**Hand-over after the visit to the music wholesaler**

The customer supplies music schools and piano shops. They want a clockwork metronome in the traditional pyramid form, dark red-brown, with a swinging arm and a bell that can mark the bar. It needs no battery. They will take 50,000 a year.

**What it must do**
- Beat from 40 to 208 a minute at the 39 customary marks, each within 2%.
- Keep neighbouring beats even within 5%.
- Run at least 25 minutes at 120 on one winding.
- Ring on every 2nd, 3rd, 4th or 6th beat, or not at all.
- Swing at least 20 degrees to each side, so that players can follow it by eye.
- Be heard over a piano from 2 m.

**How it is treated**
- Eight-year-olds use it. No control may need more than 10 N, nor the key more than 0.05 N m.
- They will force the key when it is fully wound: 0.3 N m must break nothing. Nor may a sideways push of 2 N at the end of the arm.
- It is carried between rooms, so the arm must be held still when not in use.
- It lives indoors, at 10 to 35 °C, among some dust, and must not rock or slide on a piano lid that isn't quite flat.

**Size**
- At most 135 mm square and 240 mm high with the key folded, at any bell setting, to fit the customer's shelf.

**Price**
- It sells at 35 euros in the shop, so it must leave our works at no more than 9 euros.

**Our side**
- We mould plastics and make small metal parts. We have no joinery. Only four people here can regulate clockwork, so setting up must be short.

The designer's answer:

**What the brief comes down to**

- 25 minutes at 120 is 3,000 beats on one winding.
- The slowest beat lasts 1.5 s, and everything must fit under 240 mm.
- Four regulators for 50,000 pieces have about 8 minutes each, so adjustments must be few and easy to reach.
- The worst loads are 0.3 N m on the key and 2 N at the arm's end.

**Getting 40 beats a minute into a short case**

1. *Two weights, one each side of the pivot.* A simple pendulum would need 9.81 × (1.5/π)² = 2.2 m for 40 beats. One of 200 mm can't go below 134. So a 20 mm steel bob hangs 33.2 mm under the pivot and a 6 g zinc slider rides above it. Raising the slider removes restoring moment and adds inertia. It travels 103 mm between the end marks, on a rod 176 mm long overall. The case is 115 mm square and 212.5 mm high.

2. *Thin pivots.* At 40 the weights nearly balance: 810 − 6.06 × 122.1 = 70 g mm remains, or 0.69 N mm. The pendulum weighs about 0.42 N. On 1.2 mm journals, at a friction of 0.15, it loses 0.42 × 0.15 × 0.6 = 0.04 N mm. On 3 mm journals it would lose 0.09 N mm, over a quarter of the 0.34 N mm that drives it back from 30 degrees.

3. *Notches instead of a clamp.* The rod is hard stainless strip, 3.2 × 0.8 mm, with a coined V for each mark. A sprung leaf on the slider drops into them. Neck and pip stop the slider at the ends.

4. *One rate adjustment.* The bob shifts 1.2 mm each way in a slot, to take up differences in the weights.

**Making the click and keeping it even**

5. *The pendulum's shaft runs front to back over the escape wheel.* An anchor on a shaft parallel to the wheel's would strike across its bearings. Here two half discs take the blow along the shaft, whose nose meets a hard steel button inside the front wall. The wall sounds the click.

6. *24 teeth, 48 beats a turn.* A tooth lets go 14 degrees past mid-swing: 0.5 cos 14° − 1.6 sin 14° = 0.1 mm, the disc's inner edge. That is well inside the 20 degrees asked for.

7. *Slightly helical main gears.* End play in the escape arbor would make left and right beats differ. A 2 degree helix gives a thrust of 24/18 × tan 2° = 0.05 N when wound, which holds the arbor on its shoulder.

**Power for 25 minutes**

8. *A 0.15 × 5 mm mainspring, 2.15 m long, in a cup moulded with the main gear.* Its coils number 36.9 closed on the core and 25.8 against the wall, so it gives 11 turns. With 72 teeth driving 10, that is 11 × 7.2 × 48 = 3,800 beats. Strip of 0.2 mm filling the same space gives 8.3 turns and 24 minutes, too few.

9. *A pawl and a 16-tooth ratchet hold the winding.* When a forced key is let go, the pawl takes up to 300/7.5 = 40 N.

**Counting the bar**

10. *Four rows of saw teeth turn with the escape wheel*: 24, 16, 12 and 8 teeth, beside a plain land for silence. The knob slides the hammer's finger from row to row in steps of 2.5 mm. One sliding rod therefore does the work of five settings. A leaf spring drops into V grooves that leave no flat between them, so it can't rest half way.

**A case without joinery**

11. *Moulded ABS, 2 mm thick, painted red-brown.* A wooden pyramid needs mitred joints, which we can't make and the price won't carry. The walls' slope of 11.8 degrees serves as draft.

12. *One bent steel frame carries all bearings.* Two separate plates would need pillars and lining up. The frame is 1.2 mm sheet with cheeks 39.5 mm apart, and its round bearing holes are reamed in one jig after bending.

13. *Stops and parking.* At 58 degrees the bob meets a rib on the base. A 2 N push gives 2 × 137.5/17.6 = 15.6 N there, and 25 MPa at the rib's foot. For carrying, the rod's tip is held 7 mm back behind a steel catch, under about 0.2 N.

14. *Three rubber feet*, so that it can't rock.

**How the pieces are made**

- Case, panel, base (ABS), barrel and wheels (acetal), hammer lever (nylon): injection moulded. The lever's bore is then reamed. The case needs slides for window and side holes.
- Slider: die-cast zinc, with cored rivet holes.
- Feet: pressed rubber.
- Frame, catch, detent spring: progressive dies. Rod, scale, leaf, pawl, lid, button: blanked, with marks, figures, notches and ribs pressed in.
- Bell: blanked and drawn brass.
- Arbors, shaft, knob stem, pawl rivet, bob, hammer head: headed or cut from wire, then grooved and threaded where needed. Selector: cut from wire, with turned grooves.
- Bushes, hub, key post, knob, pinion: turned brass; the pinion is then hobbed.
- Ratchet: sintered. Pallet: moulded in metal, then reamed and polished.
- Mainspring, coil springs, key ring: coiled or bent. Hammer wire: cut, with one end flattened.

**Bought parts**

Eight 2.9 × 9.5 tapping screws, an M3 × 6 screw, an M2 × 3 set screw, five E-clips in three sizes, a 1.5 × 8 spring pin and four 2 mm rivets.

**Order of assembly**

1. Slip the lid on the ratchet's core, hook the mainspring to the core, wind it into the barrel and heat-stake the rim over the lid.
2. Push the wheels on the escape arbor's hexagon and shut them in with the pinion.
3. Stake the hub to the rod, press in the shaft, and add bob and slider.
4. Fit the pendulum's bushes, detent spring, pawl and pawl spring to the frame.
5. Put in the wheel set, press its bush over the pivot from outside, and clip it.
6. Hold the barrel between the cheeks, slide the winding arbor through and clip it.
7. Slide the pendulum's shaft through bushes and pallet.
8. Fit hammer, selector and hammer spring.
9. Screw bell and frame to the base and push on the feet. Set the beat at the pallet, the rate at the bob, and the hammer's gap by bending its wire, all in the open, with a steel plate held where the button will meet the shaft's nose. Time it at 40 after one turn of winding, then fully wound.
10. Lower the case, with button, panel, scale and catch, over the rod and screw it down. Screw on key and knob from outside.

**Check against the brief**

- 40 to 208 at 39 marks: met in the mechanism; every mark has its notch, and its line and figure on the scale. At the slow end the lines on each side are only 2 mm apart, so the figures are 1.3 mm high; whether eight-year-olds read them easily is to be tested.
- Within 2%: missed in part. I estimate 1.5% at usual friction. With 1.4 times that friction, the 40 mark may run 5% slow when fully wound. With low friction the swing can reach the ribs and the slow marks stray by up to 9%. This is the price of balancing the weights so closely. So closer limits for the finish of shaft, bushes and pallet must be found by trial before release, and every movement timed at 40, both fully wound and nearly run down; one that the bob can't bring within 2% gets new parts. That will take some of the regulators' 8 minutes.
- Beats even within 5%: to be tested. The wheel works only 1.6 mm from the pendulum's axis, so 0.02 mm of wobble at its rim may cost 3%. The moulded wheel needs a limit for this, to be set from trial mouldings; the model has none yet.
- 25 minutes at 120: met on paper, 3,800/120 = 31.7 minutes. Main gear and pinion overlap by only about 1.05 at worst, so some movements may run rough; limits for their centre distance and tip diameters must be worked out before release.
- Bell on 2, 3, 4, 6 or none: to be tested. A finger 1.84 mm wide at the tips of the next row's teeth would clear them by 0.33 mm, and with 0.1 mm of play on the selector its lean and end play together could use all of that. So the lever's bore is reamed to 0.05 mm of play, and the finger is 1.64 mm wide there, which gives it 0.43 mm. It tapers to 0.2 mm at its tip, since a blunter one with the same clearance would have steeper flanks and could take the dry knob over 10 N; how fast so fine a tip wears is to be tested. Lean, end play and the selector's own play in the frame take 0.12 + 0.15 + 0.09 = 0.36 mm at worst; whether this holds in damp air, and the lever still turns freely, is to be tested. The head is drawn back only 2.06 mm, so the loudness is to be tested too.
- Swing of 20 degrees: estimated at 22 when run down with the bell on; to be tested.
- Heard over a piano at 2 m: to be tested.
- Controls: to be tested. The key needs an estimated 0.024 N m. The knob needs about 3.5 N greased and 8 N dry, also an estimate. The slider leaves its notch at about 1 N, lightly if the rod gets oiled.
- Key forced with 0.3 N m: to be tested, above all at the mainspring's hooks. The main gear's teeth see 16.7 × 1.125 / (3 × 0.93²/6) = 43 MPa. Turned backwards, the key unscrews.
- 2 N on the arm: met on paper in the hardened shaft, with 15.6 × 4 / (π × 1.2³/32) = 370 MPa against over 1,000 at yield. Not yet shown in the rib: its 25 MPa is below the 40 or so at which ABS yields, but the sum leaves out the sharp corner at its foot. That corner needs a radius, which the model lacks, and then a test with repeated pushes.
- Arm held for carrying: to be tested on a carried piece; the catch's lips keep the tip from sliding out.
- Steady on the lid: three feet can't rock; their grip is to be tested.
- 10 to 35 °C and some dust: to be tested; nothing is sealed.
- Size: met, 115 mm deep, 121 mm wide with the knob right out, 212.5 mm high.
- 9 euros: not costed. The moulded case, acetal wheels and one-piece frame serve it.
- Short setting up: three adjustments and the timing at 40; the time is to be tested.

The model doesn't yet have the closer limits for finish, the limits for the escape wheel's wobble and for the main gear and pinion, or the radius at the ribs' feet.

design.py (build123d, millimetres) builds the pieces and their assembly, and ends with product, the parts list, where each made piece names the folder of its shop programs. Its other words: bodies: what moves as one, the first standing still; joins: how the copies of a body hold; joints: a tree, each at 0 in the pose drawn; after: joints that move first; holds_by: the pair that keeps a setting, or hand, or load; stops: copies that meet at the end of a range; couples: gears, screws, belts and cables; followers: pushed along until they touch; springs: their two ends; order: each copy with the way it comes from, and how far; show: about six seconds of the product at work; bends: pressed aside as the other moves; yearly: how many are made in a year; spec: the ratings, loads, sizes and flows of such a product. Part 1 of 2:

FILE: design.py
"""Spring-wound pyramid metronome with bell."""
from math import acos, asin, atan, cos, degrees, dist, pi, radians, sin, sqrt, tan

from build123d import *


# Case
BASE_W, CAP_W, WALL, DRAFT = 115, 34, 2, 1
Z_RIM, Z_LEDGE, Z_CAP, Z_APEX = 11, 72, 205, 212.5
TAPER = (BASE_W - CAP_W) / 2 / (Z_CAP - Z_RIM)
SLOPE = atan(TAPER)
WALL_X = WALL / cos(SLOPE)
WINDOW_H, WINDOW_D, SLOT_X = 132.5, 10.5, 31.5  # the ledge's slot is long enough for the slider at its lowest
Y_KEY, Z_KEY, Y_KNOB, Z_KNOB = 8, 45.5, 14.5, 66
FOOT_AT, FOOT_W, FOOT_TAPER = 45, 7.5, 8
FEET = [(-FOOT_AT, -FOOT_AT), (FOOT_AT, -FOOT_AT), (0, FOOT_AT)]  # three, so that it never rocks
Z_UNDER, Z_BASE, PEG_D, PEG_L = 13.5, 16, 5, 10  # base plate and its pegs for the feet
CASE_SCREWS = [(x, y) for x in (-51.2, 51.2) for y in (-30, 30)]
FRAME_SCREWS = [(4, -17), (4, -4), (21, -10.5)]
PILOT, CLEAR = 2.3, 3.2  # holes for ISO 7049 ST2.9 screws
BUTTON_D, BUTTON_T = 8, 0.8
BANK_W, BANK_T = 7, 2.2  # ribs on the base that end the bob's swing

# Panel and scale: up the front slope from the ledge, and deep behind the front face
BORDER_T, RIM_DEPTH, RIM_INSET, RIM_W, FLOOR_DEPTH, SILL_H, BROW_H = 1, 9, 3.4, 6.3, 15.5, 4.8, 1.5
LUG_X, LUG_W, LUG_H, LUG_L = 29, 4, 1.2, 1.5
SCALE_W, SCALE_L, SCALE_T, SCALE_DEPTH = 13, 122, 0.8, 14
RULES, TICK_W, MARK_DEEP = (1.5, 2.3), 0.35, 0.2
FIGURE_W, FIGURE_H, FIGURE_STEP, FIGURE_UP, STROKE = 0.8, 1.3, 1.1, 1, 0.2  # low enough for the slow marks, 2 mm apart on each side
BARS = "101 000 111 111 010 111 111 100 111 111".split()  # of the digits 0 to 9: top, middle, bottom
POSTS = "1111 0101 0110 0101 1101 1001 1011 0101 1111 1101".split()  # upper left and right, lower left and right
PAD_X, PAD_W, PAD_H, PAD_DEPTH = 8.6, 7.8, 4.4, 13.6
CATCH_AT, CATCH_H, CATCH_DEPTH, CATCH_T, CATCH_SEAT, CATCH_LIP, CATCH_FOOT = 130.5, 3.5, 7, 0.4, 3.6, 1.7, 10

# Pendulum: it swings in a plane that leans back by TILT, close before the scale
Y_ROD, Z_PIVOT, TILT, LEAN, SWING = -41.5, 63, 10, 28.5, 58
ROD_W, ROD_T, ROD_L, NOTCH_W, NOTCH_DEEP = 3.2, 0.8, 137.5, 0.5, 0.15
PIP_D, PIP_H = 1.6, 0.35  # on the rod's back, it keeps the slider on
SLIDER_TOP, SLIDER_BOTTOM, SLIDER_H, SLIDER_T = 18.8, 13, 13.8, 4.2
LEAF_T, TONGUE_W, SLIT_W, SLIT_L, TONGUE_SHORT = 0.2, 5, 0.6, 8.3, 0.8
SLIDER_RIVETS, SINK_D, SINK_H = [(-5.7, -4.7), (5.7, -4.7)], 3.8, 1.3  # their tails are sunk in the back
RIB_AT, RIB_L, RIB_W, RIB_H, CHANNEL = 1.8, 2.6, 0.2, 0.24, 0.85  # the tongue's rib, which drops into a notch
EYE_D, NECK_W, PADDLE_W = 8.5, 4.2, 8.5
BOB_AT, BOB_D, BOB_T, BOB_THREAD, BOB_SHIFT = 33.2, 20, 12, 7, 1.2  # the bob is shifted in the rod's slot to set the rate
BORE, JOURNAL, SEAT, NOSE_L, FLOAT = 1.25, 1.2, 1.3, 0.7, 0.45  # thin, or its friction would stall the slow tempi
HUB_D, HUB_L, SPIGOT, STAKE_D, STAKE_H = 7, 2, 4.5, 5.5, 0.5
BUSH_D, BUSH_L, BUSH_LAND, FLANGE_D, FLANGE_T = 3.5, 2, 1.2, 5, 1
TEMPI = [*range(40, 60, 2), *range(60, 72, 3), *range(72, 120, 4), *range(120, 144, 6), *range(144, 209, 8)]
TEMPO_SET = 132
BARE_MOMENT, BARE_INERTIA = 810, 51700  # g mm and g mm2 about the pivot, without the slider
SLIDER_MASS, SLIDER_CENTRE, SLIDER_INERTIA = 6.06, 6.5, 230  # g, mm under its top edge, g mm2
WIDE_SWING, DRAG = 1.02, 0.021  # the beat is longer for a swing of some 30 degrees, and at the slowest mark for friction

# Frame
SHEET, BEND_R = 1.2, 1.2
X_LEFT, X_RIGHT, Y_FRONT, Y_BACK = -7.5, 32, -24, 2.3
Z_BEND = Z_BASE + SHEET + BEND_R
ARM_W, ARM_END, EAR_R = 7.5, 4, 5.6
TAB_W, Z_HOOK, Z_TAB, HOOK_HOLE, HOOK_WINDOW = 6, 22.6, 25.4, 1.6, 4.5
ARBOR_D, PIN_D, PLAY = 4, 2, 0.1
COLLAR_H, JIG_HOLE = 0.9, (12, -10.5)
CLIP_GROOVE, CLIP_D, CLIP_T, CLIP_W = 3.2, 7, 0.6, 0.65  # DIN 6799 3.2
SMALL_GROOVE, SMALL_D, SMALL_T, SMALL_W = 1.5, 4, 0.4, 0.45  # DIN 6799 1.5
LARGE_GROOVE, LARGE_D, LARGE_T, LARGE_W = 4, 9, 0.7, 0.75  # DIN 6799 4

# Drive
MODULE, GEAR_TEETH, PINION_TEETH, SHIFT, BACKLASH = 0.5, 72, 10, 0.4, 0.14
HELIX = 2  # the thrust of the teeth keeps the escape arbor on its shoulder, and so the beat even
CENTRES = MODULE * (GEAR_TEETH + PINION_TEETH) / 2 - 0.1  # the load opens them by the play of the pivots
X_GEAR, GEAR_T, CUP_IN, CUP_OUT, BARREL_L, LID_D, LID_T = 20.5, 3, 15.2, 16.7, 9, 31.6, 0.6
LIP = 0.5  # the cup's rim is heat-staked so far over the lid
STRIP_T, STRIP_W, HALF_COILS = 0.15, 5, 63  # 11 turns, from 24 down to 15 N mm
HOOK_R, HOOK_TURN, HOOK_LEG, HOOK_SLOT = (CUP_OUT - CUP_IN + STRIP_T) / 2, 135, 1.2, 1.6
CORE_R, CORE_L, RATCHET_ROOT, RATCHET_TIP, RATCHET_T, RATCHET_TEETH = 6.5, 6.2, 7.5, 9, 2, 16
Y_PAWL, Z_PAWL, PAWL_T, PAWL_PIN, RIVET_HOLE = -3.6, 27.5, 1.2, 3, 2.1
PINION_W, WIND_D, WIND_AF, X_SEAT, THREAD_L = 5.4, 5, 4.2, 39, 6

# Escapement
ESCAPE_TEETH, ESCAPE_R, ESCAPE_ROOT, ESCAPE_T, TIP_GAP = 24, 18, 16.5, 1, 1.6
TOOTH_W, TOOTH_LEAN = 0.9, 14  # the teeth lean forward by so many degrees, so that only their tips rub
ESCAPE_WIRE, ESCAPE_AF, PIVOT_D, PIVOT_L, X_PIVOT_END = 2.9, 2.5, 1.45, 4, 29.3
BEAT = 180 / ESCAPE_TEETH
LOCK = ESCAPE_R * sin(radians(BEAT / 2))  # the locking faces stand so far each side of the wheel's top
DISC_R, DISC_T, RAMP_W, RAMP_H, DISC_GAP = 2.4, 1.05, 0.78, 0.9, 0.1
BOSS_D, PALLET_D, PALLET_BACK, PALLET_FRONT, SET_SCREW_AT, LUG_TOP = 6, 2.6, 2, 8.2, 4.3, JOURNAL / 2 + 3

# Bell work
STEP, X_FINGER, COUNT_ROOT, COUNT_TIP, WEB = 2.5, 9, 11.4, 13, 1.6
FINGER_AT, COUNT_LEAD, COUNT_LAND, COUNT_RAMP = 118, 2.4, 0.5, 8.5  # degrees; the finger drops midway in the wheel's free fall
FINGER_T, FINGER_W, LEVER_D, SOCKET_D, SOCKET_L, SOCKET_DEEP = 2.2, 2, 7, 3.4, 10, 5  # the finger is narrower than its lever, to clear the next row
LEVER_L, LEVER_BORE = X_FINGER - X_LEFT - STEP - CLIP_W, ARBOR_D + PLAY / 2
WIRE_D, ANCHOR_L, HEAD_D, HEAD_L, Z_HEAD, HAMMER_GAP = 1, 1.5, 6, 10, 20, 0.3  # the gap is set by bending the wire
BELL_R, BELL_T, BELL_CROWN, BELL_SKIRT, Z_BELL = 17, 0.8, 6, 2.5, 18.5
X_BELL, Y_BELL = X_FINGER + 1.5 * STEP, Y_KNOB + HEAD_D / 2 + HAMMER_GAP + BELL_R
BELL_H = BELL_SKIRT + BELL_R - BELL_CROWN
X_DETENT, DETENT_W, DETENT_T, DETENT_R, DETENT_NOSE, FLANK = -21, 10.4, 0.2, 1.2, 1.5, 35
GROOVE_R = ARBOR_D / 2 - STEP / 2 * tan(radians(FLANK))
Z_DETENT_FOOT, FLAT, STOP_D, STOP_L = 55.5, 1.5, 1.5, 8
Z_DETENT_NOSE = Z_KNOB - GROOVE_R - (DETENT_R + DETENT_T) / cos(radians(FLANK)) + (DETENT_R + DETENT_T / 2) * sqrt(2)
DETENT_RIVETS = [(Y_KNOB + y, 59) for y in (-2.2, 2.2)]
COIL_D, COIL_WIRE = 3, 0.2

# Key and knob
POST_D, X_POST_END, X_RING, RING_LEAN = 5, 57, 54.3, 9
RING_WIRE, RING_R, RING_HEEL, RING_ANGLE, RING_GAP = 2, 7.6, 3, 30, 0.4
X_KNOB, STEM_D, STEM_PILOT, STEM_THREAD, STEM_IN = 49.6, 2.4, 3, 3, 3.5  # pilot, thread and seat
COLLAR_D, COLLAR_L, NECK_D, NECK_END, KNOB_D, KNOB_END, DOME_END, KNURLS = 7, 1.1, 5.5, 2.6, 11.5, 4.8, 6.4, 40

LOW = (Align.CENTER, Align.CENTER, Align.MIN)
HIGH = (Align.CENTER, Align.CENTER, Align.MAX)
FROM_FOOT = (Align.CENTER, Align.MIN)


def half(z):
    """Half the width of the case at a height."""
    return BASE_W / 2 - TAPER * (z - Z_RIM)


def mark(bpm):
    """From the pivot to the slider's top edge at a tempo, by the law of the compound pendulum."""
    w = (pi * bpm / 60 * (WIDE_SWING + DRAG * (TEMPI[0] / bpm) ** 3)) ** 2 / (9810 * cos(radians(TILT)))
    c = (w * (BARE_INERTIA + SLIDER_INERTIA) - BARE_MOMENT) / SLIDER_MASS
    return (sqrt(1 - 4 * w * c) - 1) / (2 * w) + SLIDER_CENTRE


def polar(r, angle):
    return r * cos(radians(angle)), r * sin(radians(angle))


FRONT = Plane((0, -half(Z_LEDGE), Z_LEDGE), (1, 0, 0), (0, -cos(SLOPE), sin(SLOPE)))
PIVOT = Plane((0, Y_ROD, Z_PIVOT), (1, 0, 0), (0, -cos(radians(TILT)), sin(radians(TILT))))
NOSE = (-FRONT.to_local_coords(PIVOT.origin).Z - WALL - BUTTON_T) / cos(SLOPE - radians(TILT))
BUTTON = Plane(PIVOT.offset(NOSE).origin, FRONT.x_dir, FRONT.z_dir)


def behind(back, up):
    """(y, z) of a point so far behind and above the pivot, along the pendulum's shaft and square to it."""
    return tuple(PIVOT.from_local_coords((0, up, -back)))[1:]


KEY = PIVOT.to_local_coords(Vector(0, Y_KEY, Z_KEY))
PALLET_AT = -KEY.Z - sqrt(CENTRES ** 2 - (KEY.Y + TIP_GAP + ESCAPE_R) ** 2)
Y_ESCAPE, Z_ESCAPE = behind(PALLET_AT, -TIP_GAP - ESCAPE_R)
# The pendulum floats endwise between its hub at the front bush and its pallet at the rear one
ARMS = ROD_T / 2 + HUB_L + FLOAT + FLANGE_T + SHEET / 2, PALLET_AT - PALLET_FRONT - FLOAT - FLANGE_T - SHEET / 2
X_SELECTOR_END = half(Z_KNOB + ARBOR_D / 2) - WALL_X - 3 * STEP - 0.4  # clear of the wall when pulled right out
X_STEM, X_STOP = X_SELECTOR_END - STEM_PILOT, X_RIGHT - 3 * STEP - STOP_D / 2
X_TABS = (X_RIGHT - BEND_R - 0.3 - TAB_W / 2, X_BELL)
Y_TABS = (Y_FRONT - BEND_R - SHEET / 2, Y_BACK + BEND_R + SHEET / 2)
X_PAWL = X_RIGHT - PLAY - PAWL_T
PAWL_SPRING = (X_TABS[0], Y_TABS[0], Z_HOOK), (X_PAWL + PAWL_T / 2, Y_PAWL, Z_HOOK)
HAMMER_SPRING = (X_TABS[1], Y_TABS[1], Z_HOOK), (X_FINGER, Y_TABS[1], Z_KNOB - 6)  # between count wheels and winding arbor


def turned(profile):
    """A round piece from its outline of (radius, z)."""
    with BuildPart() as part:
        with BuildSketch(Plane.XZ):
            Polygon(*profile, align=None)
        revolve(axis=Axis.Z)
    return part.part


def pin_profile(d, z0, z1, edge=0.3):
    return [(0, z0), (d / 2 - edge, z0), (d / 2, z0 + edge), (d / 2, z1 - edge), (d / 2 - edge, z1), (0, z1)]


def hexagon(across_flats):
    with BuildSketch() as outline:
        RegularPolygon(across_flats / 2, 6, major_radius=False)
    return outline.sketch


def bent_section(points, thickness, radius):
    """The section of bent sheet along its middle line."""
    with BuildSketch() as section:
        with BuildLine():
            FilletPolyline(*points, radius=radius + thickness / 2)
        trace(line_width=thickness)
    return section.sketch


def twist(teeth, width):
    """Degrees by which a tooth winds round its gear over a width."""
    return degrees(width * tan(radians(HELIX)) / (MODULE * teeth / 2))


def gear(teeth, shift, backlash, width, hand):
    """Helical involute teeth at 20 degrees, the first starting on +x; hand is 1 for right, -1 for left."""
    pitch, angle = MODULE * teeth / 2, radians(20)
    base, root, tip = pitch * cos(angle), pitch + MODULE * (shift - 1.25), pitch + MODULE * (shift + 1)
    thick = (MODULE * (pi / 2 + 2 * shift * tan(angle)) - backlash) / 2 / pitch + tan(angle) - angle
    flank = []
    for r in (root, pitch + MODULE * shift / 2, tip):
        roll = acos(min(base / r, 1))
        flank.append((r, degrees(thick - tan(roll) + roll)))
    with BuildSketch() as outline:
        with BuildLine():
            for k in range(teeth):
                at = 360 * k / teeth
                rise = ThreePointArc(*[polar(r, at - a) for r, a in flank])
                fall = ThreePointArc(*[polar(r, at + a) for r, a in flank])
                Line(rise @ 1, fall @ 1)
                Line(fall @ 0, polar(root, at + 360 / teeth - flank[0][1]))
        make_face()
    return Solid.extrude_linear_with_rotation(outline.face(), (0, 0, 0), (0, 0, width), hand * twist(teeth, width))


def pyramid(inset):
    roof = atan((Z_APEX - Z_CAP) / (CAP_W / 2))
    with BuildPart() as body:
        with BuildSketch(Plane.XY.offset(Z_RIM)):
            Rectangle(*[BASE_W - 2 * inset / cos(SLOPE)] * 2)
        extrude(amount=Z_APEX - Z_RIM, taper=degrees(SLOPE))
        fillet([e for e in body.edges() if e.length > BASE_W], 1)
        for side in range(0, 360, 90):
            split(bisect_by=Plane((0, 0, Z_APEX - inset / cos(roof)), z_dir=(*polar(sin(roof), side), cos(roof))), keep=Keep.BOTTOM)
    return body.part


def make_case():
    outside, inside = pyramid(0), pyramid(WALL)
    with BuildPart() as case:
        add(outside)
        add(inside, mode=Mode.SUBTRACT)
        with BuildSketch(FRONT.offset(-WINDOW_D)):  # ledge
            with Locations((SLOT_X + 20, -WALL / 2), (-SLOT_X - 20, -WALL / 2)):
                Rectangle(40, WALL)
        extrude(amount=WINDOW_D - 1)
        for x, y in CASE_SCREWS:  # bosses
            with BuildSketch(Plane.XY.offset(Z_BASE)):
                with Locations((x * 1.05, y)):
                    SlotCenterToCenter(abs(x) / 10, 5.8)
            extrude(amount=34, taper=-0.6)
        add(outside, mode=Mode.INTERSECT)
        with BuildSketch(FRONT.offset(-WINDOW_D)):  # window
            Rectangle(BASE_W, WINDOW_H, align=FROM_FOOT)
        extrude(amount=2 * WINDOW_D, mode=Mode.SUBTRACT)
        with Locations(*[(x, y, Z_BASE) for x, y in CASE_SCREWS]):
            Cone(PILOT / 2, PILOT / 2 - 0.15, 15, align=LOW, mode=Mode.SUBTRACT)
        with BuildSketch(Plane.YZ):
            with Locations((Y_KEY, Z_KEY)):
                Circle(POST_D / 2 + 0.5)
            with Locations((Y_KNOB, Z_KNOB)):
                Circle(STEM_D / 2 + 0.5)
        extrude(amount=BASE_W / 2, mode=Mode.SUBTRACT)
    return case.part


def panel_outline(depth, inset, low, high):
    """The case's section at a depth behind the front face, less an inset at each side."""
    x0, x1 = (half(Z_LEDGE + v * cos(SLOPE) - depth * sin(SLOPE)) - inset for v in (low, high))
    return [(-x0, low), (x0, low), (x1, high), (-x1, high)]


def make_panel():
    low, high, fit = 0.1, WINDOW_H - 0.1, WALL_X + 0.2
    with BuildPart() as panel:
        for inset, deep in ((0.3, BORDER_T), (RIM_INSET, WINDOW_D - RIM_DEPTH)):  # border, lying on the edges of the side walls, and rim
            with BuildSketch(Plane.XY.offset(-WINDOW_D)):
                Polygon(*panel_outline(WINDOW_D, inset, low, high), align=None)
            extrude(amount=deep, taper=2)
        fillet(panel.edges().group_by(Axis.Z)[-1].sort_by(SortBy.LENGTH)[-2:], 0.45)
        with BuildSketch(Plane.XY.offset(-WINDOW_D)):
            Polygon(*panel_outline(WINDOW_D, RIM_W, -5, high - BROW_H), align=None)
        extrude(amount=WINDOW_D, taper=-DRAFT, mode=Mode.SUBTRACT)
        for inset, start, deep in ((fit, low, WALL), (RIM_W - WALL, SILL_H - WALL, FLOOR_DEPTH + WALL - WINDOW_D)):  # sill and tray
            with BuildSketch(Plane.XY.offset(-WINDOW_D)):
                Polygon(*panel_outline(WINDOW_D, inset, start, high), align=None)
            extrude(amount=-deep, taper=DRAFT)
        with BuildSketch(Plane.XY.offset(-WINDOW_D)):  # recess
            Polygon(*panel_outline(WINDOW_D, RIM_W, SILL_H - 0.2, high - BROW_H), align=None)
        extrude(amount=WINDOW_D - FLOOR_DEPTH, taper=DRAFT, mode=Mode.SUBTRACT)
        with BuildSketch(Plane.XY.offset(-WINDOW_D)):  # lugs on the sill
            with Locations((-LUG_X, low), (LUG_X, low)):
                SlotOverall(LUG_W, LUG_H, align=FROM_FOOT)
        extrude(amount=LUG_L)
        with BuildSketch(Plane.XY.offset(-FLOOR_DEPTH)):  # rib under the scale
            with Locations((0, SILL_H - 1)):
                Rectangle(SCALE_W + 2.5, SCALE_L + 2, align=FROM_FOOT)
        extrude(amount=FLOOR_DEPTH - SCALE_DEPTH - SCALE_T)
        with BuildSketch(Plane.XY.offset(-FLOOR_DEPTH)):  # pads each side of the catch
            with Locations((-PAD_X, SILL_H + SCALE_L + 0.2), (PAD_X, SILL_H + SCALE_L + 0.2)):
                RectangleRounded(PAD_W, PAD_H, 0.8, align=FROM_FOOT)
        extrude(amount=FLOOR_DEPTH - PAD_DEPTH)
        with BuildSketch(Plane.XY.offset(-FLOOR_DEPTH - WALL)):  # the catch comes through from behind
            with Locations((0, CATCH_AT - CATCH_H / 2)):
                Rectangle(CATCH_SEAT + 2 * (CATCH_T + PLAY), CATCH_H + 2 * PLAY)
        extrude(amount=2 * WALL, mode=Mode.SUBTRACT)
    return panel.part


def tick_at(bpm):
    """From the scale's foot to the tick that is level with the slider's top edge."""
    return (behind(-ROD_T / 2, mark(bpm))[1] - Z_LEDGE + SCALE_DEPTH * sin(SLOPE)) / cos(SLOPE) - SILL_H


def scale_marks():
    """(x, y, across, along) of each line: ticks left and right in turn, rules, and the foot line."""
    tick, foot = SCALE_W / 2 - RULES[1] - 1, tick_at(TEMPI[-1])
    ticks = [((-1) ** (k + 1) * (SCALE_W / 2 + RULES[1]) / 2, tick_at(bpm), tick, TICK_W) for k, bpm in enumerate(TEMPI[:-1])]
    rules = [(side * x, (SCALE_L + foot) / 2, TICK_W, SCALE_L - foot - 1) for x in RULES for side in (-1, 1)]
    return ticks + rules + [(0, foot, SCALE_W - 1, TICK_W)]


def figure_strokes():
    """Centres of the bars and posts that form the figures, each figure above its own line."""
    bars, posts = [], []
    side, rise = (FIGURE_W - STROKE) / 2, (FIGURE_H - STROKE) / 2
    for k, bpm in enumerate(TEMPI):
        middle, y = (-1) ** (k + 1) * (SCALE_W / 2 + RULES[1]) / 2, tick_at(bpm) + FIGURE_UP
        for n, digit in enumerate(str(bpm)):
            x = middle + FIGURE_STEP * (n - (len(str(bpm)) - 1) / 2)
            bars += [(x, y + v * rise) for v, on in zip((1, 0, -1), BARS[int(digit)]) if on == "1"]
            posts += [(x + u * side, y + v * rise / 2) for (u, v), on in zip(((-1, 1), (1, 1), (-1, -1), (1, -1)), POSTS[int(digit)]) if on == "1"]
    return bars, posts

def make_scale():
    with BuildPart() as strip:
        with BuildSketch():
            RectangleRounded(SCALE_W, SCALE_L, 0.3, align=FROM_FOOT)
        extrude(amount=SCALE_T)
        with BuildSketch(Plane.XY.offset(SCALE_T)):
            for x, y, across, along in scale_marks():
                with Locations((x, y)):
                    Rectangle(across, along)
            bars, posts = figure_strokes()
            with Locations(*bars):
                Rectangle(FIGURE_W, STROKE)
            with Locations(*posts):
                Rectangle(STROKE, (FIGURE_H + STROKE) / 2)
        extrude(amount=-MARK_DEEP, mode=Mode.SUBTRACT)
    return strip.part


CATCH_W, CATCH_REACH, LIP_H = CATCH_SEAT - 2 * CATCH_T, FLOOR_DEPTH + WALL + CATCH_T - CATCH_DEPTH, CATCH_H - 3 * CATCH_T


def make_catch():
    """The rod's tip is pressed back 7 mm and springs forward into the seat between the lips; the foot lies behind the panel."""
    t, side, back = CATCH_T, (CATCH_SEAT + CATCH_T) / 2, CATCH_T / 2 - CATCH_REACH
    with BuildPart() as catch:
        with BuildSketch(Plane.YZ):
            add(bent_section([(-CATCH_H, -t / 2), (-t / 2, -t / 2), (-t / 2, back), (-CATCH_FOOT, back)], t, t))
        extrude(amount=CATCH_W / 2, both=True)
        with BuildSketch(Plane.XZ.offset(CATCH_H)):  # lips
            add(bent_section([(-side, -CATCH_LIP), (-side, -t / 2), (side, -t / 2), (side, -CATCH_LIP)], t, t))
        extrude(amount=LIP_H, dir=(0, 1, 0))
    return catch.part


def make_sound_button():
    with BuildPart() as button:
        Cylinder(BUTTON_D / 2, BUTTON_T, align=LOW)
    return button.part

def make_base():
    post_top = Z_BELL + BELL_H - BELL_T
    with BuildPart() as base:
        with BuildSketch(Plane.XY.offset(Z_UNDER)):
            RectangleRounded(*[2 * (half(Z_BASE) - WALL_X - 0.1)] * 2, 2)
        extrude(amount=Z_BASE - Z_UNDER, taper=2 * DRAFT)
        with Locations((0, 0, Z_UNDER)), Locations(*FEET):
            Cone(PEG_D / 2 - 0.1, PEG_D / 2, PEG_L, align=HIGH)
        with Locations((0, 0, Z_BASE)), Locations(*FEET):
            Cone(1, 1.15, PEG_L, align=HIGH, mode=Mode.SUBTRACT)
        with Locations((X_BELL, Y_BELL, Z_BASE)):  # post for the bell
            Cone(3.3, 3, post_top - Z_BASE, align=LOW)
        with Locations((X_BELL, Y_BELL, post_top)):
            Cone(PILOT / 2 - 0.15, PILOT / 2, post_top - Z_BASE, align=HIGH, mode=Mode.SUBTRACT)
        x, drop = polar(BOB_AT, 90 - SWING)
        y, z = behind((ROD_T + BOB_T) / 2, -drop)
        for side in (-1, 1):  # banking ribs
            with BuildSketch(Plane.XY.offset(Z_BASE)):
                with Locations((side * (x + (BOB_D + BANK_W) / 2 - (z - Z_BASE) * tan(radians(DRAFT / 2))), y)):
                    Rectangle(BANK_W, BANK_T)
            extrude(amount=z + 2 - Z_BASE, taper=DRAFT / 2)
        with Locations(*CASE_SCREWS, *FRAME_SCREWS):
            Cylinder(CLEAR / 2, Z_BASE, align=LOW, mode=Mode.SUBTRACT)
    return base.part


def make_foot():
    with BuildPart() as foot:
        with BuildSketch():
            Rectangle(FOOT_W, FOOT_W)
        extrude(amount=Z_UNDER, taper=-FOOT_TAPER)
        fillet(foot.edges().sort_by(Axis.Z)[:8], 0.6)
        with Locations((0, 0, Z_UNDER)):  # socket, tight on the base's peg
            Cone(PEG_D / 2 - 0.35, PEG_D / 2 - 0.25, PEG_L + 0.5, align=HIGH, mode=Mode.SUBTRACT)
    return foot.part


def cheek(left):
    """Outline of a cheek in (y, z); the left one carries the pendulum's two arms."""
    reach, edge = BEND_R + SHEET / 2, ARM_W / 2
    front, back, ear = ARMS[0] + reach, ARMS[1] - reach, Y_KNOB - EAR_R
    rear = [(Y_FRONT, Z_BEND), (Y_BACK, Z_BEND), (Y_BACK, Z_BEND + 3), (Y_KNOB + EAR_R, Z_KEY), (Y_KNOB + EAR_R, Z_KNOB + EAR_R), (ear, Z_KNOB + EAR_R)]
    if left:
        neck = [(back + 15, -edge - 2), (back - 2, -edge - 2), (back - 2, -edge), (back, -edge), (back, edge), (front, edge), (front, -edge), (front + 2, -edge)]
        top = [(ear, Z_DETENT_FOOT), *[behind(*point) for point in neck], (Y_FRONT, Z_ESCAPE + 6)]
    else:
        top = [(Y_ESCAPE, Z_ESCAPE + 12), (Y_FRONT, Z_ESCAPE)]
    with BuildSketch() as outline:
        Polygon(*rear, *top, align=None)
        fillet(outline.vertices().group_by(Axis.Y)[-1], 3)
        key, escape = (ARBOR_D + PLAY, PIN_D + PLAY / 2) if left else (WIND_D + PLAY, BUSH_D)
        for y, z, d in ((Y_KEY, Z_KEY, key), (Y_ESCAPE, Z_ESCAPE, escape), (Y_KNOB, Z_KNOB, ARBOR_D + PLAY)):
            with Locations((y, z)):
                Circle(d / 2, mode=Mode.SUBTRACT)
        if left:  # the flat that keeps the selector from turning
            with Locations((Y_KNOB, Z_KNOB + FLAT + PLAY)):
                Rectangle(ARBOR_D, 1, align=FROM_FOOT)
        else:  # window in which the spring's hook passes behind the pawl
            with Locations((Y_PAWL - HOOK_WINDOW / 2, Z_HOOK)):
                SlotCenterToCenter(HOOK_WINDOW, COIL_D, mode=Mode.SUBTRACT)
        with Locations(*(DETENT_RIVETS if left else [(Y_PAWL, Z_PAWL)])):
            Circle(RIVET_HOLE / 2, mode=Mode.SUBTRACT)
    return outline.sketch


def make_frame():
    left, right, floor, reach = X_LEFT - SHEET / 2, X_RIGHT + SHEET / 2, Z_BASE + SHEET / 2, BEND_R + SHEET / 2
    with BuildPart() as frame:
        with BuildSketch(Plane.XZ.offset(-Y_BACK)):  # floor
            add(bent_section([(left, Z_BEND + 1), (left, floor), (right, floor), (right, Z_BEND + 1)], SHEET, BEND_R))
        extrude(amount=Y_BACK - Y_FRONT)
        for x, is_left in ((X_LEFT - SHEET, True), (X_RIGHT, False)):
            with BuildSketch(Plane.YZ.offset(x)):
                add(cheek(is_left))
            extrude(amount=SHEET, dir=(1, 0, 0))
        for back, inward in zip(ARMS, (1, -1)):  # arms for the pendulum's bushes
            with BuildSketch(Plane(PIVOT.origin, PIVOT.x_dir, PIVOT.y_dir)):
                add(bent_section([(left, back + inward * (reach + 1)), (left, back), (ARM_END, back)], SHEET, BEND_R))
            extrude(amount=ARM_W / 2, both=True)
            with Locations(PIVOT.offset(-back)):
                Cylinder(BUSH_D / 2, 2 * SHEET, mode=Mode.SUBTRACT)
        for x, y, inward in zip(X_TABS, Y_TABS, (1, -1)):  # tabs for the two coil springs
            with BuildSketch(Plane.YZ.offset(x)):
                add(bent_section([(y + inward * (reach + 1), floor), (y, floor), (y, Z_TAB)], SHEET, BEND_R))
            extrude(amount=TAB_W / 2, both=True)
            with Locations(Plane.XZ.offset(-y)), Locations((x, Z_HOOK)):
                Cylinder(HOOK_HOLE / 2, 2 * SHEET, mode=Mode.SUBTRACT)
        with Locations((0, 0, Z_BASE)):
            with Locations(*FRAME_SCREWS):  # collars for the screws
                Cylinder((PILOT + SHEET) / 2, SHEET + COLLAR_H, align=LOW)
                Cylinder(PILOT / 2, SHEET + COLLAR_H, align=LOW, mode=Mode.SUBTRACT)
            with Locations(JIG_HOLE):
                Cylinder(CLEAR / 2, SHEET, align=LOW, mode=Mode.SUBTRACT)
    return frame.part


BUSH_SEAT, RELIEF_D, ESCAPE_BORE = BUSH_D + 0.04, 2, PIVOT_D + PLAY / 2
ESCAPE_BUSH_L = X_RIGHT + SHEET - X_PIVOT_END + PIVOT_L / 2


def bush_outside(length):
    return [(FLANGE_D / 2, -FLANGE_T), (FLANGE_D / 2, 0), (BUSH_SEAT / 2, 0), (BUSH_SEAT / 2, BUSH_L - 0.3), (BUSH_SEAT / 2 - 0.2, BUSH_L - 0.1), (BUSH_SEAT / 2 - 0.2, length)]


def make_bush():  # knurled where it sits in the arm; its land is short, so that an arm 2 degrees out doesn't pinch the shaft
    land = BUSH_LAND - FLANGE_T
    return turned(bush_outside(BUSH_L) + [(RELIEF_D / 2, BUSH_L), (RELIEF_D / 2, land + 0.14), (BORE / 2, land), (BORE / 2, -FLANGE_T)])


def make_escape_bush():  # pressed in from outside over the pivot, once the wheels are between the cheeks
    return turned(bush_outside(ESCAPE_BUSH_L) + [(ESCAPE_BORE / 2, ESCAPE_BUSH_L), (ESCAPE_BORE / 2, -FLANGE_T)])


def grooved(profile, grooves, flats=None):
    """A pin with ring grooves of (diameter, start, width), and a hexagon of (across flats, start, end)."""
    with BuildPart() as pin:
        add(turned(profile))
        for d, start, width in grooves:
            with BuildSketch(Plane.XY.offset(start)):
                Circle(ARBOR_D)
                Circle(d / 2, mode=Mode.SUBTRACT)
            extrude(amount=width, mode=Mode.SUBTRACT)
        if flats:
            with BuildSketch(Plane.XY.offset(flats[1])):
                Circle(ARBOR_D)
                add(hexagon(flats[0]), mode=Mode.SUBTRACT)
            extrude(amount=flats[2] - flats[1], mode=Mode.SUBTRACT)
    return pin.part


ARBOR_FLATS = WIND_AF, X_GEAR + GEAR_T + PLAY, X_RIGHT - PLAY
ARBOR = [*pin_profile(ARBOR_D, X_LEFT - SHEET - 1, 0)[:3], (ARBOR_D / 2, ARBOR_FLATS[1]), (WIND_D / 2, ARBOR_FLATS[1]), (WIND_D / 2, X_SEAT), (1.5, X_SEAT),
         *pin_profile(3, X_SEAT, X_SEAT + THREAD_L)[3:]]
ARBOR_CLIPS = X_GEAR - PLAY - CLIP_W, X_RIGHT + SHEET + PLAY
ARBOR_GROOVES = [(CLIP_GROOVE, ARBOR_CLIPS[0], CLIP_W), (LARGE_GROOVE, ARBOR_CLIPS[1], LARGE_W)]


def make_winding_arbor():  # its hexagon slips into the ratchet, M3 for the key
    return grooved(ARBOR, ARBOR_GROOVES, ARBOR_FLATS)


def make_ratchet():  # its core takes the mainspring's inner hook
    pitch = 360 / RATCHET_TEETH
    with BuildPart() as ratchet:
        with BuildSketch():
            Circle(CORE_R)
            with Locations((CORE_R, -HOOK_R + STRIP_T / 2 - HOOK_SLOT / 2)):
                Rectangle(2 * (HOOK_R + HOOK_LEG), HOOK_SLOT, mode=Mode.SUBTRACT)
            fillet(vertices().sort_by(Axis.X)[-2:], HOOK_R - STRIP_T / 2)
        extrude(amount=CORE_L)
        with BuildSketch(Plane.XY.offset(CORE_L)):
            Polygon(*[polar(r, k * pitch + a) for k in range(RATCHET_TEETH) for r, a in ((RATCHET_TIP, -2), (RATCHET_TIP, 0), (RATCHET_ROOT, 0), (RATCHET_ROOT, 3))], align=None)
        extrude(amount=RATCHET_T)
        extrude(hexagon(WIND_AF + PLAY), CORE_L + RATCHET_T, mode=Mode.SUBTRACT)
    return ratchet.part


COIL_RADII = [CORE_R + STRIP_T / 2 + (CUP_IN - CORE_R - STRIP_T) * k / (HALF_COILS - 1) for k in range(HALF_COILS)]


def make_mainspring():
    """Drawn half wound. Its eye is coiled smaller than the core and grips it; the outer hook has room to swivel on the cup's wall"""
    with BuildPart() as spring:
        with BuildSketch():
            with BuildLine():
                hook = JernArc((COIL_RADII[0], 0), (0, -1), HOOK_R, -90)
                PolarLine(hook @ 1, HOOK_LEG, direction=hook % 1)
                for k, r in enumerate(COIL_RADII):
                    coil = CenterArc(((k % 2) * (COIL_RADII[1] - COIL_RADII[0]), 0), r, 180 * (k % 2), 180)
                hook = JernArc(coil @ 1, coil % 1, HOOK_R, -HOOK_TURN)
                PolarLine(hook @ 1, HOOK_LEG, direction=hook % 1)
            trace(line_width=STRIP_T)
        extrude(amount=STRIP_W, dir=(0, 0, 1))
    return spring.part


def barrel(rim_in, rim_h):
    """Main gear with spring cup, and a rim of this bore and height above the lid"""
    with BuildPart() as cup:
        add(gear(GEAR_TEETH, -SHIFT, BACKLASH, GEAR_T, -1))
        with BuildSketch(Plane.XY.offset(GEAR_T)):
            Circle(CUP_OUT)
            Circle(CUP_IN, mode=Mode.SUBTRACT)
            with Locations((-(CUP_IN + CUP_OUT) / 2, 0)):  # slot with a round edge for the outer hook
                Rectangle(6, HOOK_SLOT + HOOK_R, align=(Align.CENTER, Align.MAX), mode=Mode.SUBTRACT)
                Circle((CUP_OUT - CUP_IN) / 2 - 0.01)
        extrude(amount=BARREL_L + rim_h - GEAR_T)
        for z, r, h in ((0, ARBOR_D / 2 + PLAY, GEAR_T), (BARREL_L - LID_T, LID_D / 2, LID_T), (BARREL_L, rim_in / 2, rim_h)):
            with Locations((0, 0, z)):
                Cylinder(r, h, align=LOW, mode=Mode.SUBTRACT)
    return cup.part


def make_barrel():
    return barrel(LID_D - 2 * LIP, LIP)


def make_barrel_lid():
    with BuildPart() as lid:
        Cylinder(LID_D / 2, LID_T, align=LOW)
        Hole(CORE_R + 0.075)
    return lid.part


def make_pawl():
    x, y, tail = Y_KEY - RATCHET_ROOT - Y_PAWL, Z_KEY - Z_PAWL, Z_HOOK - Z_PAWL
    with BuildPart() as pawl:
        with BuildSketch():
            Polygon((x, y), (x - 3, y), (x - 5, y - 4), (-3.8, 0), (-2.4, tail - 2.6), (2.4, tail - 2.6), (3.8, 0), (x - 1.7, y - 4), align=None)
            fillet(vertices().sort_by(Axis.Y)[:-2], 1.5)
            fillet(vertices().group_by(Axis.Y)[-1], 0.3)
            Circle(PAWL_PIN / 2 + PLAY, mode=Mode.SUBTRACT)
            with Locations((0, tail)):
                Circle(HOOK_HOLE / 2, mode=Mode.SUBTRACT)
        extrude(amount=PAWL_T)
    return pawl.part


SHOULDER = PAWL_T + 2 * PLAY
PAWL_RIVET = [(0, -SHOULDER - 1), (2.5, -SHOULDER - 1), (2.7, -SHOULDER - 0.8), (2.7, -SHOULDER), (PAWL_PIN / 2, -SHOULDER), (PAWL_PIN / 2, 0), (1, 0)]


def make_pawl_rivet():
    return turned(PAWL_RIVET + [(1, SHEET), (1.5, SHEET), (1.5, SHEET + 0.6), (0, SHEET + 0.6)])


def coil(ends):
    with BuildPart() as spring:
        Cylinder(COIL_D / 2, dist(*ends), align=LOW)
        Hole(COIL_D / 2 - COIL_WIRE)
    return spring.part


def make_pawl_spring():
    return coil(PAWL_SPRING)


def make_hammer_spring():
    return coil(HAMMER_SPRING)


POST = [(0, X_SEAT), (POST_D / 2 - 0.3, X_SEAT), (POST_D / 2, X_SEAT + 0.3), (POST_D / 2, X_POST_END - 1), (2.9, X_POST_END - 1), (2.9, X_POST_END - 0.3), (2.6, X_POST_END), (0, X_POST_END)]


def make_key_post():
    with BuildPart() as post:
        add(turned(POST))
        with Locations((0, 0, X_SEAT)):  # M3
            Cylinder(1.5, THREAD_L + 1, align=LOW, mode=Mode.SUBTRACT)
            Cylinder(1.25, THREAD_L + 3, align=LOW, mode=Mode.SUBTRACT)
        with Locations((0, 0, X_RING)):  # the ring's sprung ends bind in this hole, so it stays where it is folded
            Cylinder(RING_WIRE / 2, POST_D + 1, rotation=(0, 90, 0), mode=Mode.SUBTRACT)
    return post.part


RING_STUB = (RING_R - RING_HEEL) * sin(radians(RING_ANGLE)) - RING_GAP / 2
RING_BENDS = [(RING_HEEL, RING_ANGLE), (RING_R, 180 - RING_ANGLE), (RING_R, 180 - RING_ANGLE), (RING_HEEL, RING_ANGLE)]


def key_ring(bends):
    """The ring and its middle line."""
    with BuildPart() as ring:
        with BuildLine() as path:
            wire = Line((RING_GAP / 2, 0), (RING_GAP / 2 + RING_STUB, 0))
            for radius, angle in bends:
                wire = JernArc(wire @ 1, wire % 1, radius, angle)
            PolarLine(wire @ 1, RING_STUB, direction=wire % 1)
        with BuildSketch(Plane.YZ.offset(RING_GAP / 2)):
            Circle(RING_WIRE / 2)
        sweep()
    return ring.part, path.wire()


def make_key_ring():
    return key_ring(RING_BENDS)[0]


X_COUNT, X_PINION = X_FINGER - 1.5 * STEP, X_FINGER + 3.5 * STEP
ESCAPE_FLATS, X_SHOULDER = (ESCAPE_AF, -STEP, X_PINION), X_LEFT + PLAY / 2
ESCAPE_GROOVE = SMALL_GROOVE, X_LEFT - SHEET - PLAY / 2 - SMALL_W, SMALL_W
ESCAPE_ARBOR = [*pin_profile(PIN_D, ESCAPE_GROOVE[1] - 0.8, 0, 0.2)[:3], (PIN_D / 2, X_SHOULDER), (ESCAPE_WIRE / 2, X_SHOULDER), (ESCAPE_WIRE / 2, X_PINION), (PIN_D / 2, X_PINION),
                (PIN_D / 2, X_PIVOT_END - PIVOT_L - 0.5), (PIVOT_D / 2, X_PIVOT_END - PIVOT_L), *pin_profile(PIVOT_D, 0, X_PIVOT_END)[3:]]
PRESS_BORE, WHEEL_AF = PIN_D - 0.05, ESCAPE_AF - 0.02


def make_escape_arbor():
    """A hexagon drives the wheels and keeps them in phase; the pinion, on a knurl, shuts them in. It runs with its shoulder on the left cheek, where a clip keeps it"""
    return grooved(ESCAPE_ARBOR, [ESCAPE_GROOVE], ESCAPE_FLATS)


def make_pinion():
    with BuildPart() as pinion:
        add(gear(PINION_TEETH, SHIFT, 0, PINION_W, 1))
        Hole(PRESS_BORE / 2)
    return pinion.part


def make_escape_wheel():
    root = ESCAPE_ROOT - 0.2
    lean = (ESCAPE_R - root) * tan(radians(TOOTH_LEAN))
    with BuildPart() as wheel:
        with BuildSketch():
            Circle(ESCAPE_ROOT)
            with PolarLocations(0, ESCAPE_TEETH, 90 - BEAT / 2):
                Polygon((root, -lean - TOOTH_W), (ESCAPE_R - 0.05, -TOOTH_W), (ESCAPE_R, 0), (root, -lean), align=None)
        extrude(amount=ESCAPE_T / 2, both=True)
        Cylinder(ESCAPE_ROOT - 1, WEB)
        Cone(BOSS_D / 2 + 0.1, BOSS_D / 2, X_COUNT, align=LOW)
        Cone(BOSS_D / 2, BOSS_D / 2 + 0.1, STEP, align=HIGH)
        extrude(hexagon(WHEEL_AF), X_COUNT, both=True, mode=Mode.SUBTRACT)
    return wheel.part


def count_wheel(rows):
    """Rows of saw teeth that strike every so many beats; 0 is the plain land for silence."""
    length, parting = STEP * len(rows), STEP * (len(rows) - 1)
    with BuildPart() as wheel:
        for k, beats in enumerate(rows):
            with BuildSketch(Plane.XY.offset(k * STEP)):
                Circle(COUNT_ROOT)
                if beats:
                    with PolarLocations(0, 2 * ESCAPE_TEETH // beats, FINGER_AT + COUNT_LEAD + TILT):
                        Polygon((COUNT_ROOT - 0.5, 0), (COUNT_TIP, 0), polar(COUNT_TIP, COUNT_LAND), polar(COUNT_ROOT - 0.05, COUNT_LAND + COUNT_RAMP), align=None)
            extrude(amount=STEP)
        for z, depth in ((0, parting - WEB / 2), (length, WEB / 2 - STEP)):
            with BuildSketch(Plane.XY.offset(z)):
                Circle(COUNT_ROOT - WEB)
                Circle(BOSS_D / 2, mode=Mode.SUBTRACT)
            extrude(amount=depth, taper=DRAFT, mode=Mode.SUBTRACT)
        extrude(hexagon(WHEEL_AF), length, mode=Mode.SUBTRACT)
    return wheel.part


def make_inner_count_wheel():
    return count_wheel((0, 2, 3))


def make_outer_count_wheel():
    return count_wheel((4, 6))


SEAT_END = -ROD_T / 2 - HUB_L
SHAFT = pin_profile(JOURNAL, -PALLET_AT - PALLET_BACK, 0)[:3] + [(JOURNAL / 2, SEAT_END), (SEAT / 2, SEAT_END + 0.1), (SEAT / 2, NOSE - NOSE_L), (0.25, NOSE), (0, NOSE)]


def make_pendulum_shaft():  # knurled in the hub; the pallet is set flush with its tail
    return turned(SHAFT)

def pallet_body():
    """Two half discs, half a tooth apart, each with a flat to lock on and a ramp to be pushed by"""
    with BuildPart() as pallet:
        for side in (-1, 1):
            face = side * LOCK
            with BuildSketch(Plane.XZ):
                Polygon((side * DISC_GAP, face + RAMP_H), (side * (DISC_GAP + RAMP_W), face), (side * 2 * DISC_R, face),
                        (side * 2 * DISC_R, face + DISC_T), (side * DISC_GAP, face + DISC_T), align=None)
            extrude(amount=2 * DISC_R, both=True)
        Cylinder(DISC_R, 10, mode=Mode.INTERSECT)
        Cone(PALLET_D / 2, PALLET_D / 2 - 0.05, PALLET_FRONT, align=LOW)
        Cone(PALLET_D / 2 - 0.02, PALLET_D / 2, PALLET_BACK, align=HIGH)
        with BuildSketch(Plane.XY.offset(-LOCK)):  # lug for the set screw
            RectangleRounded(3.6, LUG_TOP, 0.5, align=FROM_FOOT)
        extrude(amount=LOCK + PALLET_FRONT)
    return pallet.part


def make_pallet():
    with BuildPart() as pallet:
        add(pallet_body())
        Hole(BORE / 2)
        with BuildSketch(Plane.XZ):  # M2 for the screw that sets the beat even, locked with lacquer
            with Locations((0, SET_SCREW_AT)):
                Circle(1)
        extrude(amount=-LUG_TOP, mode=Mode.SUBTRACT)
    return pallet.part


HUB = [(BORE / 2, SEAT_END), (HUB_D / 2, SEAT_END), (HUB_D / 2, -ROD_T / 2), (SPIGOT / 2, -ROD_T / 2)]


def make_rod_hub():  # staked over the rod
    face = ROD_T / 2
    return turned(HUB + [(SPIGOT / 2, face), (STAKE_D / 2, face), (STAKE_D / 2, face + STAKE_H), (BORE / 2, face + STAKE_H)])


NECK_TOP, PIP_AT = mark(TEMPI[-1]) - SLIDER_H - 0.3, mark(TEMPI[0]) + 0.5 + PIP_D / 2  # the slider's two stops

def rod_outline():
    with BuildSketch() as outline:
        RectangleRounded(ROD_W, ROD_L, 0.5, align=FROM_FOOT)
        with Locations((0, -BOB_AT)):
            Rectangle(NECK_W, BOB_AT + NECK_TOP, align=FROM_FOOT)
            SlotCenterToCenter(2 * BOB_SHIFT, PADDLE_W, rotation=90)
            SlotCenterToCenter(2 * BOB_SHIFT, 3 + PLAY, rotation=90, mode=Mode.SUBTRACT)
        Circle(EYE_D / 2)
        Circle(SPIGOT / 2 + 0.025, mode=Mode.SUBTRACT)
    return outline.sketch


def notches():
    """One V across the rod's front for each tempo."""
    with BuildPart() as wedges:
        with BuildSketch(Plane.YZ):
            with Locations(*[(mark(bpm) - RIB_AT, ROD_T / 2) for bpm in TEMPI]):
                Polygon((-NOTCH_W / 2, 0), (0, -NOTCH_DEEP), (NOTCH_W / 2, 0), align=None)
        extrude(amount=ROD_W, both=True)
    return wedges.part


def make_rod():
    with BuildPart() as rod:
        with BuildSketch():
            add(rod_outline())
        extrude(amount=ROD_T / 2, both=True)
        add(notches(), mode=Mode.SUBTRACT)
        for z, mode in ((-ROD_T / 2, Mode.ADD), (ROD_T / 2, Mode.SUBTRACT)):
            with Locations((0, PIP_AT, z)):
                Cylinder(PIP_D / 2, PIP_H, align=HIGH, mode=mode)
    return rod.part


BOB = pin_profile(BOB_D, -BOB_T, 0, 0.8)


def make_bob():  # screwed behind the rod's lower end, M3
    with BuildPart() as bob:
        add(turned(BOB))
        Hole(1.25)
        Cylinder(1.5, BOB_THREAD, align=HIGH, mode=Mode.SUBTRACT)
    return bob.part


def slider_outline():
    with BuildSketch() as outline:
        Polygon((-SLIDER_TOP / 2, 0), (-SLIDER_BOTTOM / 2, -SLIDER_H), (SLIDER_BOTTOM / 2, -SLIDER_H), (SLIDER_TOP / 2, 0), align=None)
        fillet(outline.vertices(), 0.8)
    return outline.sketch


def make_slider():
    with BuildPart() as slider:
        with BuildSketch():
            add(slider_outline())
        extrude(amount=-SLIDER_T, taper=1.5)
        Box(ROD_W + 0.2, 3 * SLIDER_H, CHANNEL, align=HIGH, mode=Mode.SUBTRACT)  # channel for the rod
        with Locations(*SLIDER_RIVETS):
            Cone(RIVET_HOLE / 2 + 0.15, RIVET_HOLE / 2, SLIDER_T, align=HIGH, mode=Mode.SUBTRACT)
            with Locations((0, 0, -SLIDER_T)):
                Cone(SINK_D / 2, SINK_D / 2 - 0.1, SINK_H, align=LOW, mode=Mode.SUBTRACT)
    return slider.part


def leaf_outline():
    with BuildSketch() as outline:
        add(slider_outline())
        with GridLocations(TONGUE_W + SLIT_W, 0, 2, 1):
            SlotOverall(2 * SLIT_L, SLIT_W, rotation=90, mode=Mode.SUBTRACT)
        Rectangle(TONGUE_W + SLIT_W, 2 * TONGUE_SHORT, mode=Mode.SUBTRACT)
        with Locations(*SLIDER_RIVETS):
            Circle(RIVET_HOLE / 2, mode=Mode.SUBTRACT)
    return outline.sketch


def make_slider_leaf():
    with BuildPart() as leaf:
        with BuildSketch():
            add(leaf_outline())
        extrude(amount=LEAF_T)
        for z, mode in ((-RIB_H, Mode.ADD), (LEAF_T - RIB_H, Mode.SUBTRACT)):
            with BuildSketch(Plane.XY.offset(z)):
                with Locations((0, -RIB_AT)):
                    Rectangle(RIB_L, RIB_W)
            extrude(amount=RIB_H, taper=-45, mode=mode)
    return leaf.part


SELECTOR = pin_profile(ARBOR_D, X_DETENT - 4 * STEP, X_SELECTOR_END)
SELECTOR_CLIPS = X_FINGER - LEVER_L - CLIP_W, X_FINGER + FINGER_T / 2 + 0.2
SELECTOR_GROOVES = [(CLIP_GROOVE, x, CLIP_W) for x in SELECTOR_CLIPS]
VEES = [(GROOVE_R if k % 2 == 0 else ARBOR_D / 2, X_DETENT + k * STEP / 2) for k in range(-7, 4)]


def make_selector():  # five V grooves for 0, 2, 3, 4 and 6 beats, M2 for the stem
    with BuildPart() as selector:
        add(grooved(SELECTOR[:3] + VEES + SELECTOR[3:], SELECTOR_GROOVES))
        with Locations((0, FLAT, SELECTOR_CLIPS[0])):  # flat, so that the stem can be tightened from outside
            Box(ARBOR_D, 1, X_RIGHT - X_LEFT, align=(Align.CENTER, Align.MIN, Align.MAX), mode=Mode.SUBTRACT)
        with Locations((0, 0, X_SELECTOR_END)):
            for d, depth in ((STEM_D + 0.05, STEM_PILOT), (2, STEM_PILOT + STEM_THREAD + 0.8), (1.6, STEM_PILOT + STEM_THREAD + 2.4)):
                Cylinder(d / 2, depth, align=HIGH, mode=Mode.SUBTRACT)
        with Locations((0, 0, X_STOP)):
            Cylinder(STOP_D / 2, 2 * ARBOR_D, rotation=(0, 90, 0), mode=Mode.SUBTRACT)
    return selector.part


STEM = pin_profile(2, X_STEM - STEM_THREAD, 0, 0.2)[:3] + [(1, X_STEM), (STEM_D / 2, X_STEM)] + pin_profile(STEM_D, 0, X_KNOB + STEM_IN)[3:]
STEM_GROOVES = [(STEM_D - 0.3, X_KNOB - STEP * (k + 0.8), 0.5) for k in range(4)]


def make_knob_stem():
    """Its rings count the setting as they come out of the wall."""
    return grooved(STEM, STEM_GROOVES)


def make_knob():
    with BuildPart() as knob:
        with BuildSketch(Plane.XZ):
            with BuildLine():
                side = Polyline((0, DOME_END), (0, 0), (COLLAR_D / 2, 0), (COLLAR_D / 2, COLLAR_L), (NECK_D / 2, COLLAR_L), (NECK_D / 2, NECK_END), (KNOB_D / 2, NECK_END), (KNOB_D / 2, KNOB_END))
                TangentArc((0, DOME_END), (KNOB_D / 2, KNOB_END), tangent=(1, 0))
            make_face()
        revolve(axis=Axis.Z)
        with BuildSketch(Plane.XY.offset(NECK_END)):  # knurl
            with PolarLocations(KNOB_D / 2, KNURLS):
                Rectangle(0.25, 0.25, rotation=45)
        extrude(amount=1.5, mode=Mode.SUBTRACT)
        Cylinder(STEM_D / 2 - 0.025, STEM_IN + 0.5, align=LOW, mode=Mode.SUBTRACT)
    return knob.part


X_LEAF, Z_LEAF = X_LEFT - SHEET - DETENT_T / 2, Z_DETENT_NOSE - DETENT_NOSE
DETENT = [(X_LEAF, Z_DETENT_FOOT), (X_LEAF, Z_LEAF), (X_DETENT + DETENT_NOSE, Z_LEAF), (X_DETENT, Z_DETENT_NOSE), (X_DETENT - 2, Z_DETENT_NOSE - 2)]


def make_detent_spring():  # its arm lies along the selector
    with BuildPart() as spring:
        with BuildSketch(Plane.XZ.offset(-Y_KNOB)):
            add(bent_section(DETENT, DETENT_T, DETENT_R))
        extrude(amount=DETENT_W / 2, both=True)
        with Locations(Plane.YZ.offset(X_LEAF)), Locations(*DETENT_RIVETS):
            Cylinder(RIVET_HOLE / 2, 1, mode=Mode.SUBTRACT)
    return spring.part


def make_hammer_lever():
    """Its pointed finger rides on a count wheel and climbs sideways from row to row"""
    finger = Pos(Y_ESCAPE - Y_KNOB, Z_ESCAPE - Z_KNOB) * Rot(0, 0, FINGER_AT - 90) * Pos(0, COUNT_ROOT)
    knee = [tuple((finger * Pos(point)).position)[:2] for point in ((0, 5.4), (0, 2), (2.2, 2), (3.2, 2.6))]
    eye = HAMMER_SPRING[1][1] - Y_KNOB, HAMMER_SPRING[1][2] - Z_KNOB
    with BuildPart() as lever:
        with BuildSketch():
            Polygon(*knee, (0, -2.5), (0, 2.5), align=None)
            with Locations(eye):
                Circle(2.2)
                Circle(HOOK_HOLE / 2, mode=Mode.SUBTRACT)
        extrude(amount=FINGER_T / 2, both=True)
        for rise, long, wide in ((2, 2.2, FINGER_W), (0, 0.3, 0.2)):  # steeper flanks would make the knob too stiff
            with BuildSketch(Plane(finger * Location(Plane.XZ.offset(-rise)))):
                with Locations((long / 2, 0)):
                    Rectangle(long, wide)
        loft()
        Cylinder(LEVER_D / 2, FINGER_T / 2 + PLAY, align=LOW)
        Cone(LEVER_D / 2 - 0.2, LEVER_D / 2, LEVER_L - PLAY, align=HIGH)
        with BuildSketch(Plane.XZ.offset(LEVER_D / 2 - 0.5)):  # moulded over the hammer's wire
            Circle(SOCKET_D / 2)
        extrude(amount=SOCKET_L - LEVER_D / 2 + 0.5)
        add(WIRE_IN_LEVER * make_hammer_wire(), mode=Mode.SUBTRACT)
        Hole(LEVER_BORE / 2)  # reamed, so that the finger can't lean into the next row
    return lever.part


WIRE_L = Z_KNOB - SOCKET_L + SOCKET_DEEP - Z_HEAD + HEAD_D / 2
WIRE_IN_LEVER = Location(Plane.XZ.offset(SOCKET_L - SOCKET_DEEP))


def make_hammer_wire():  # springs on past the rest position, so that the head strikes and comes clear
    with BuildPart() as wire:
        with BuildSketch(Plane.XY.offset(ANCHOR_L)) as anchor:  # flattened to anchor it in the lever
            Rectangle(2 * WIRE_D, 0.4 * WIRE_D)
        with BuildSketch(Plane.XY.offset(ANCHOR_L + 1.2 * WIRE_D)) as shank:
            Circle(WIRE_D / 2)
        loft()
        extrude(anchor.sketch, -ANCHOR_L)
        extrude(shank.sketch, WIRE_L - ANCHOR_L - 1.2 * WIRE_D)
    return wire.part


HEAD = pin_profile(HEAD_D, -HEAD_L / 2, HEAD_L / 2, 0.5)
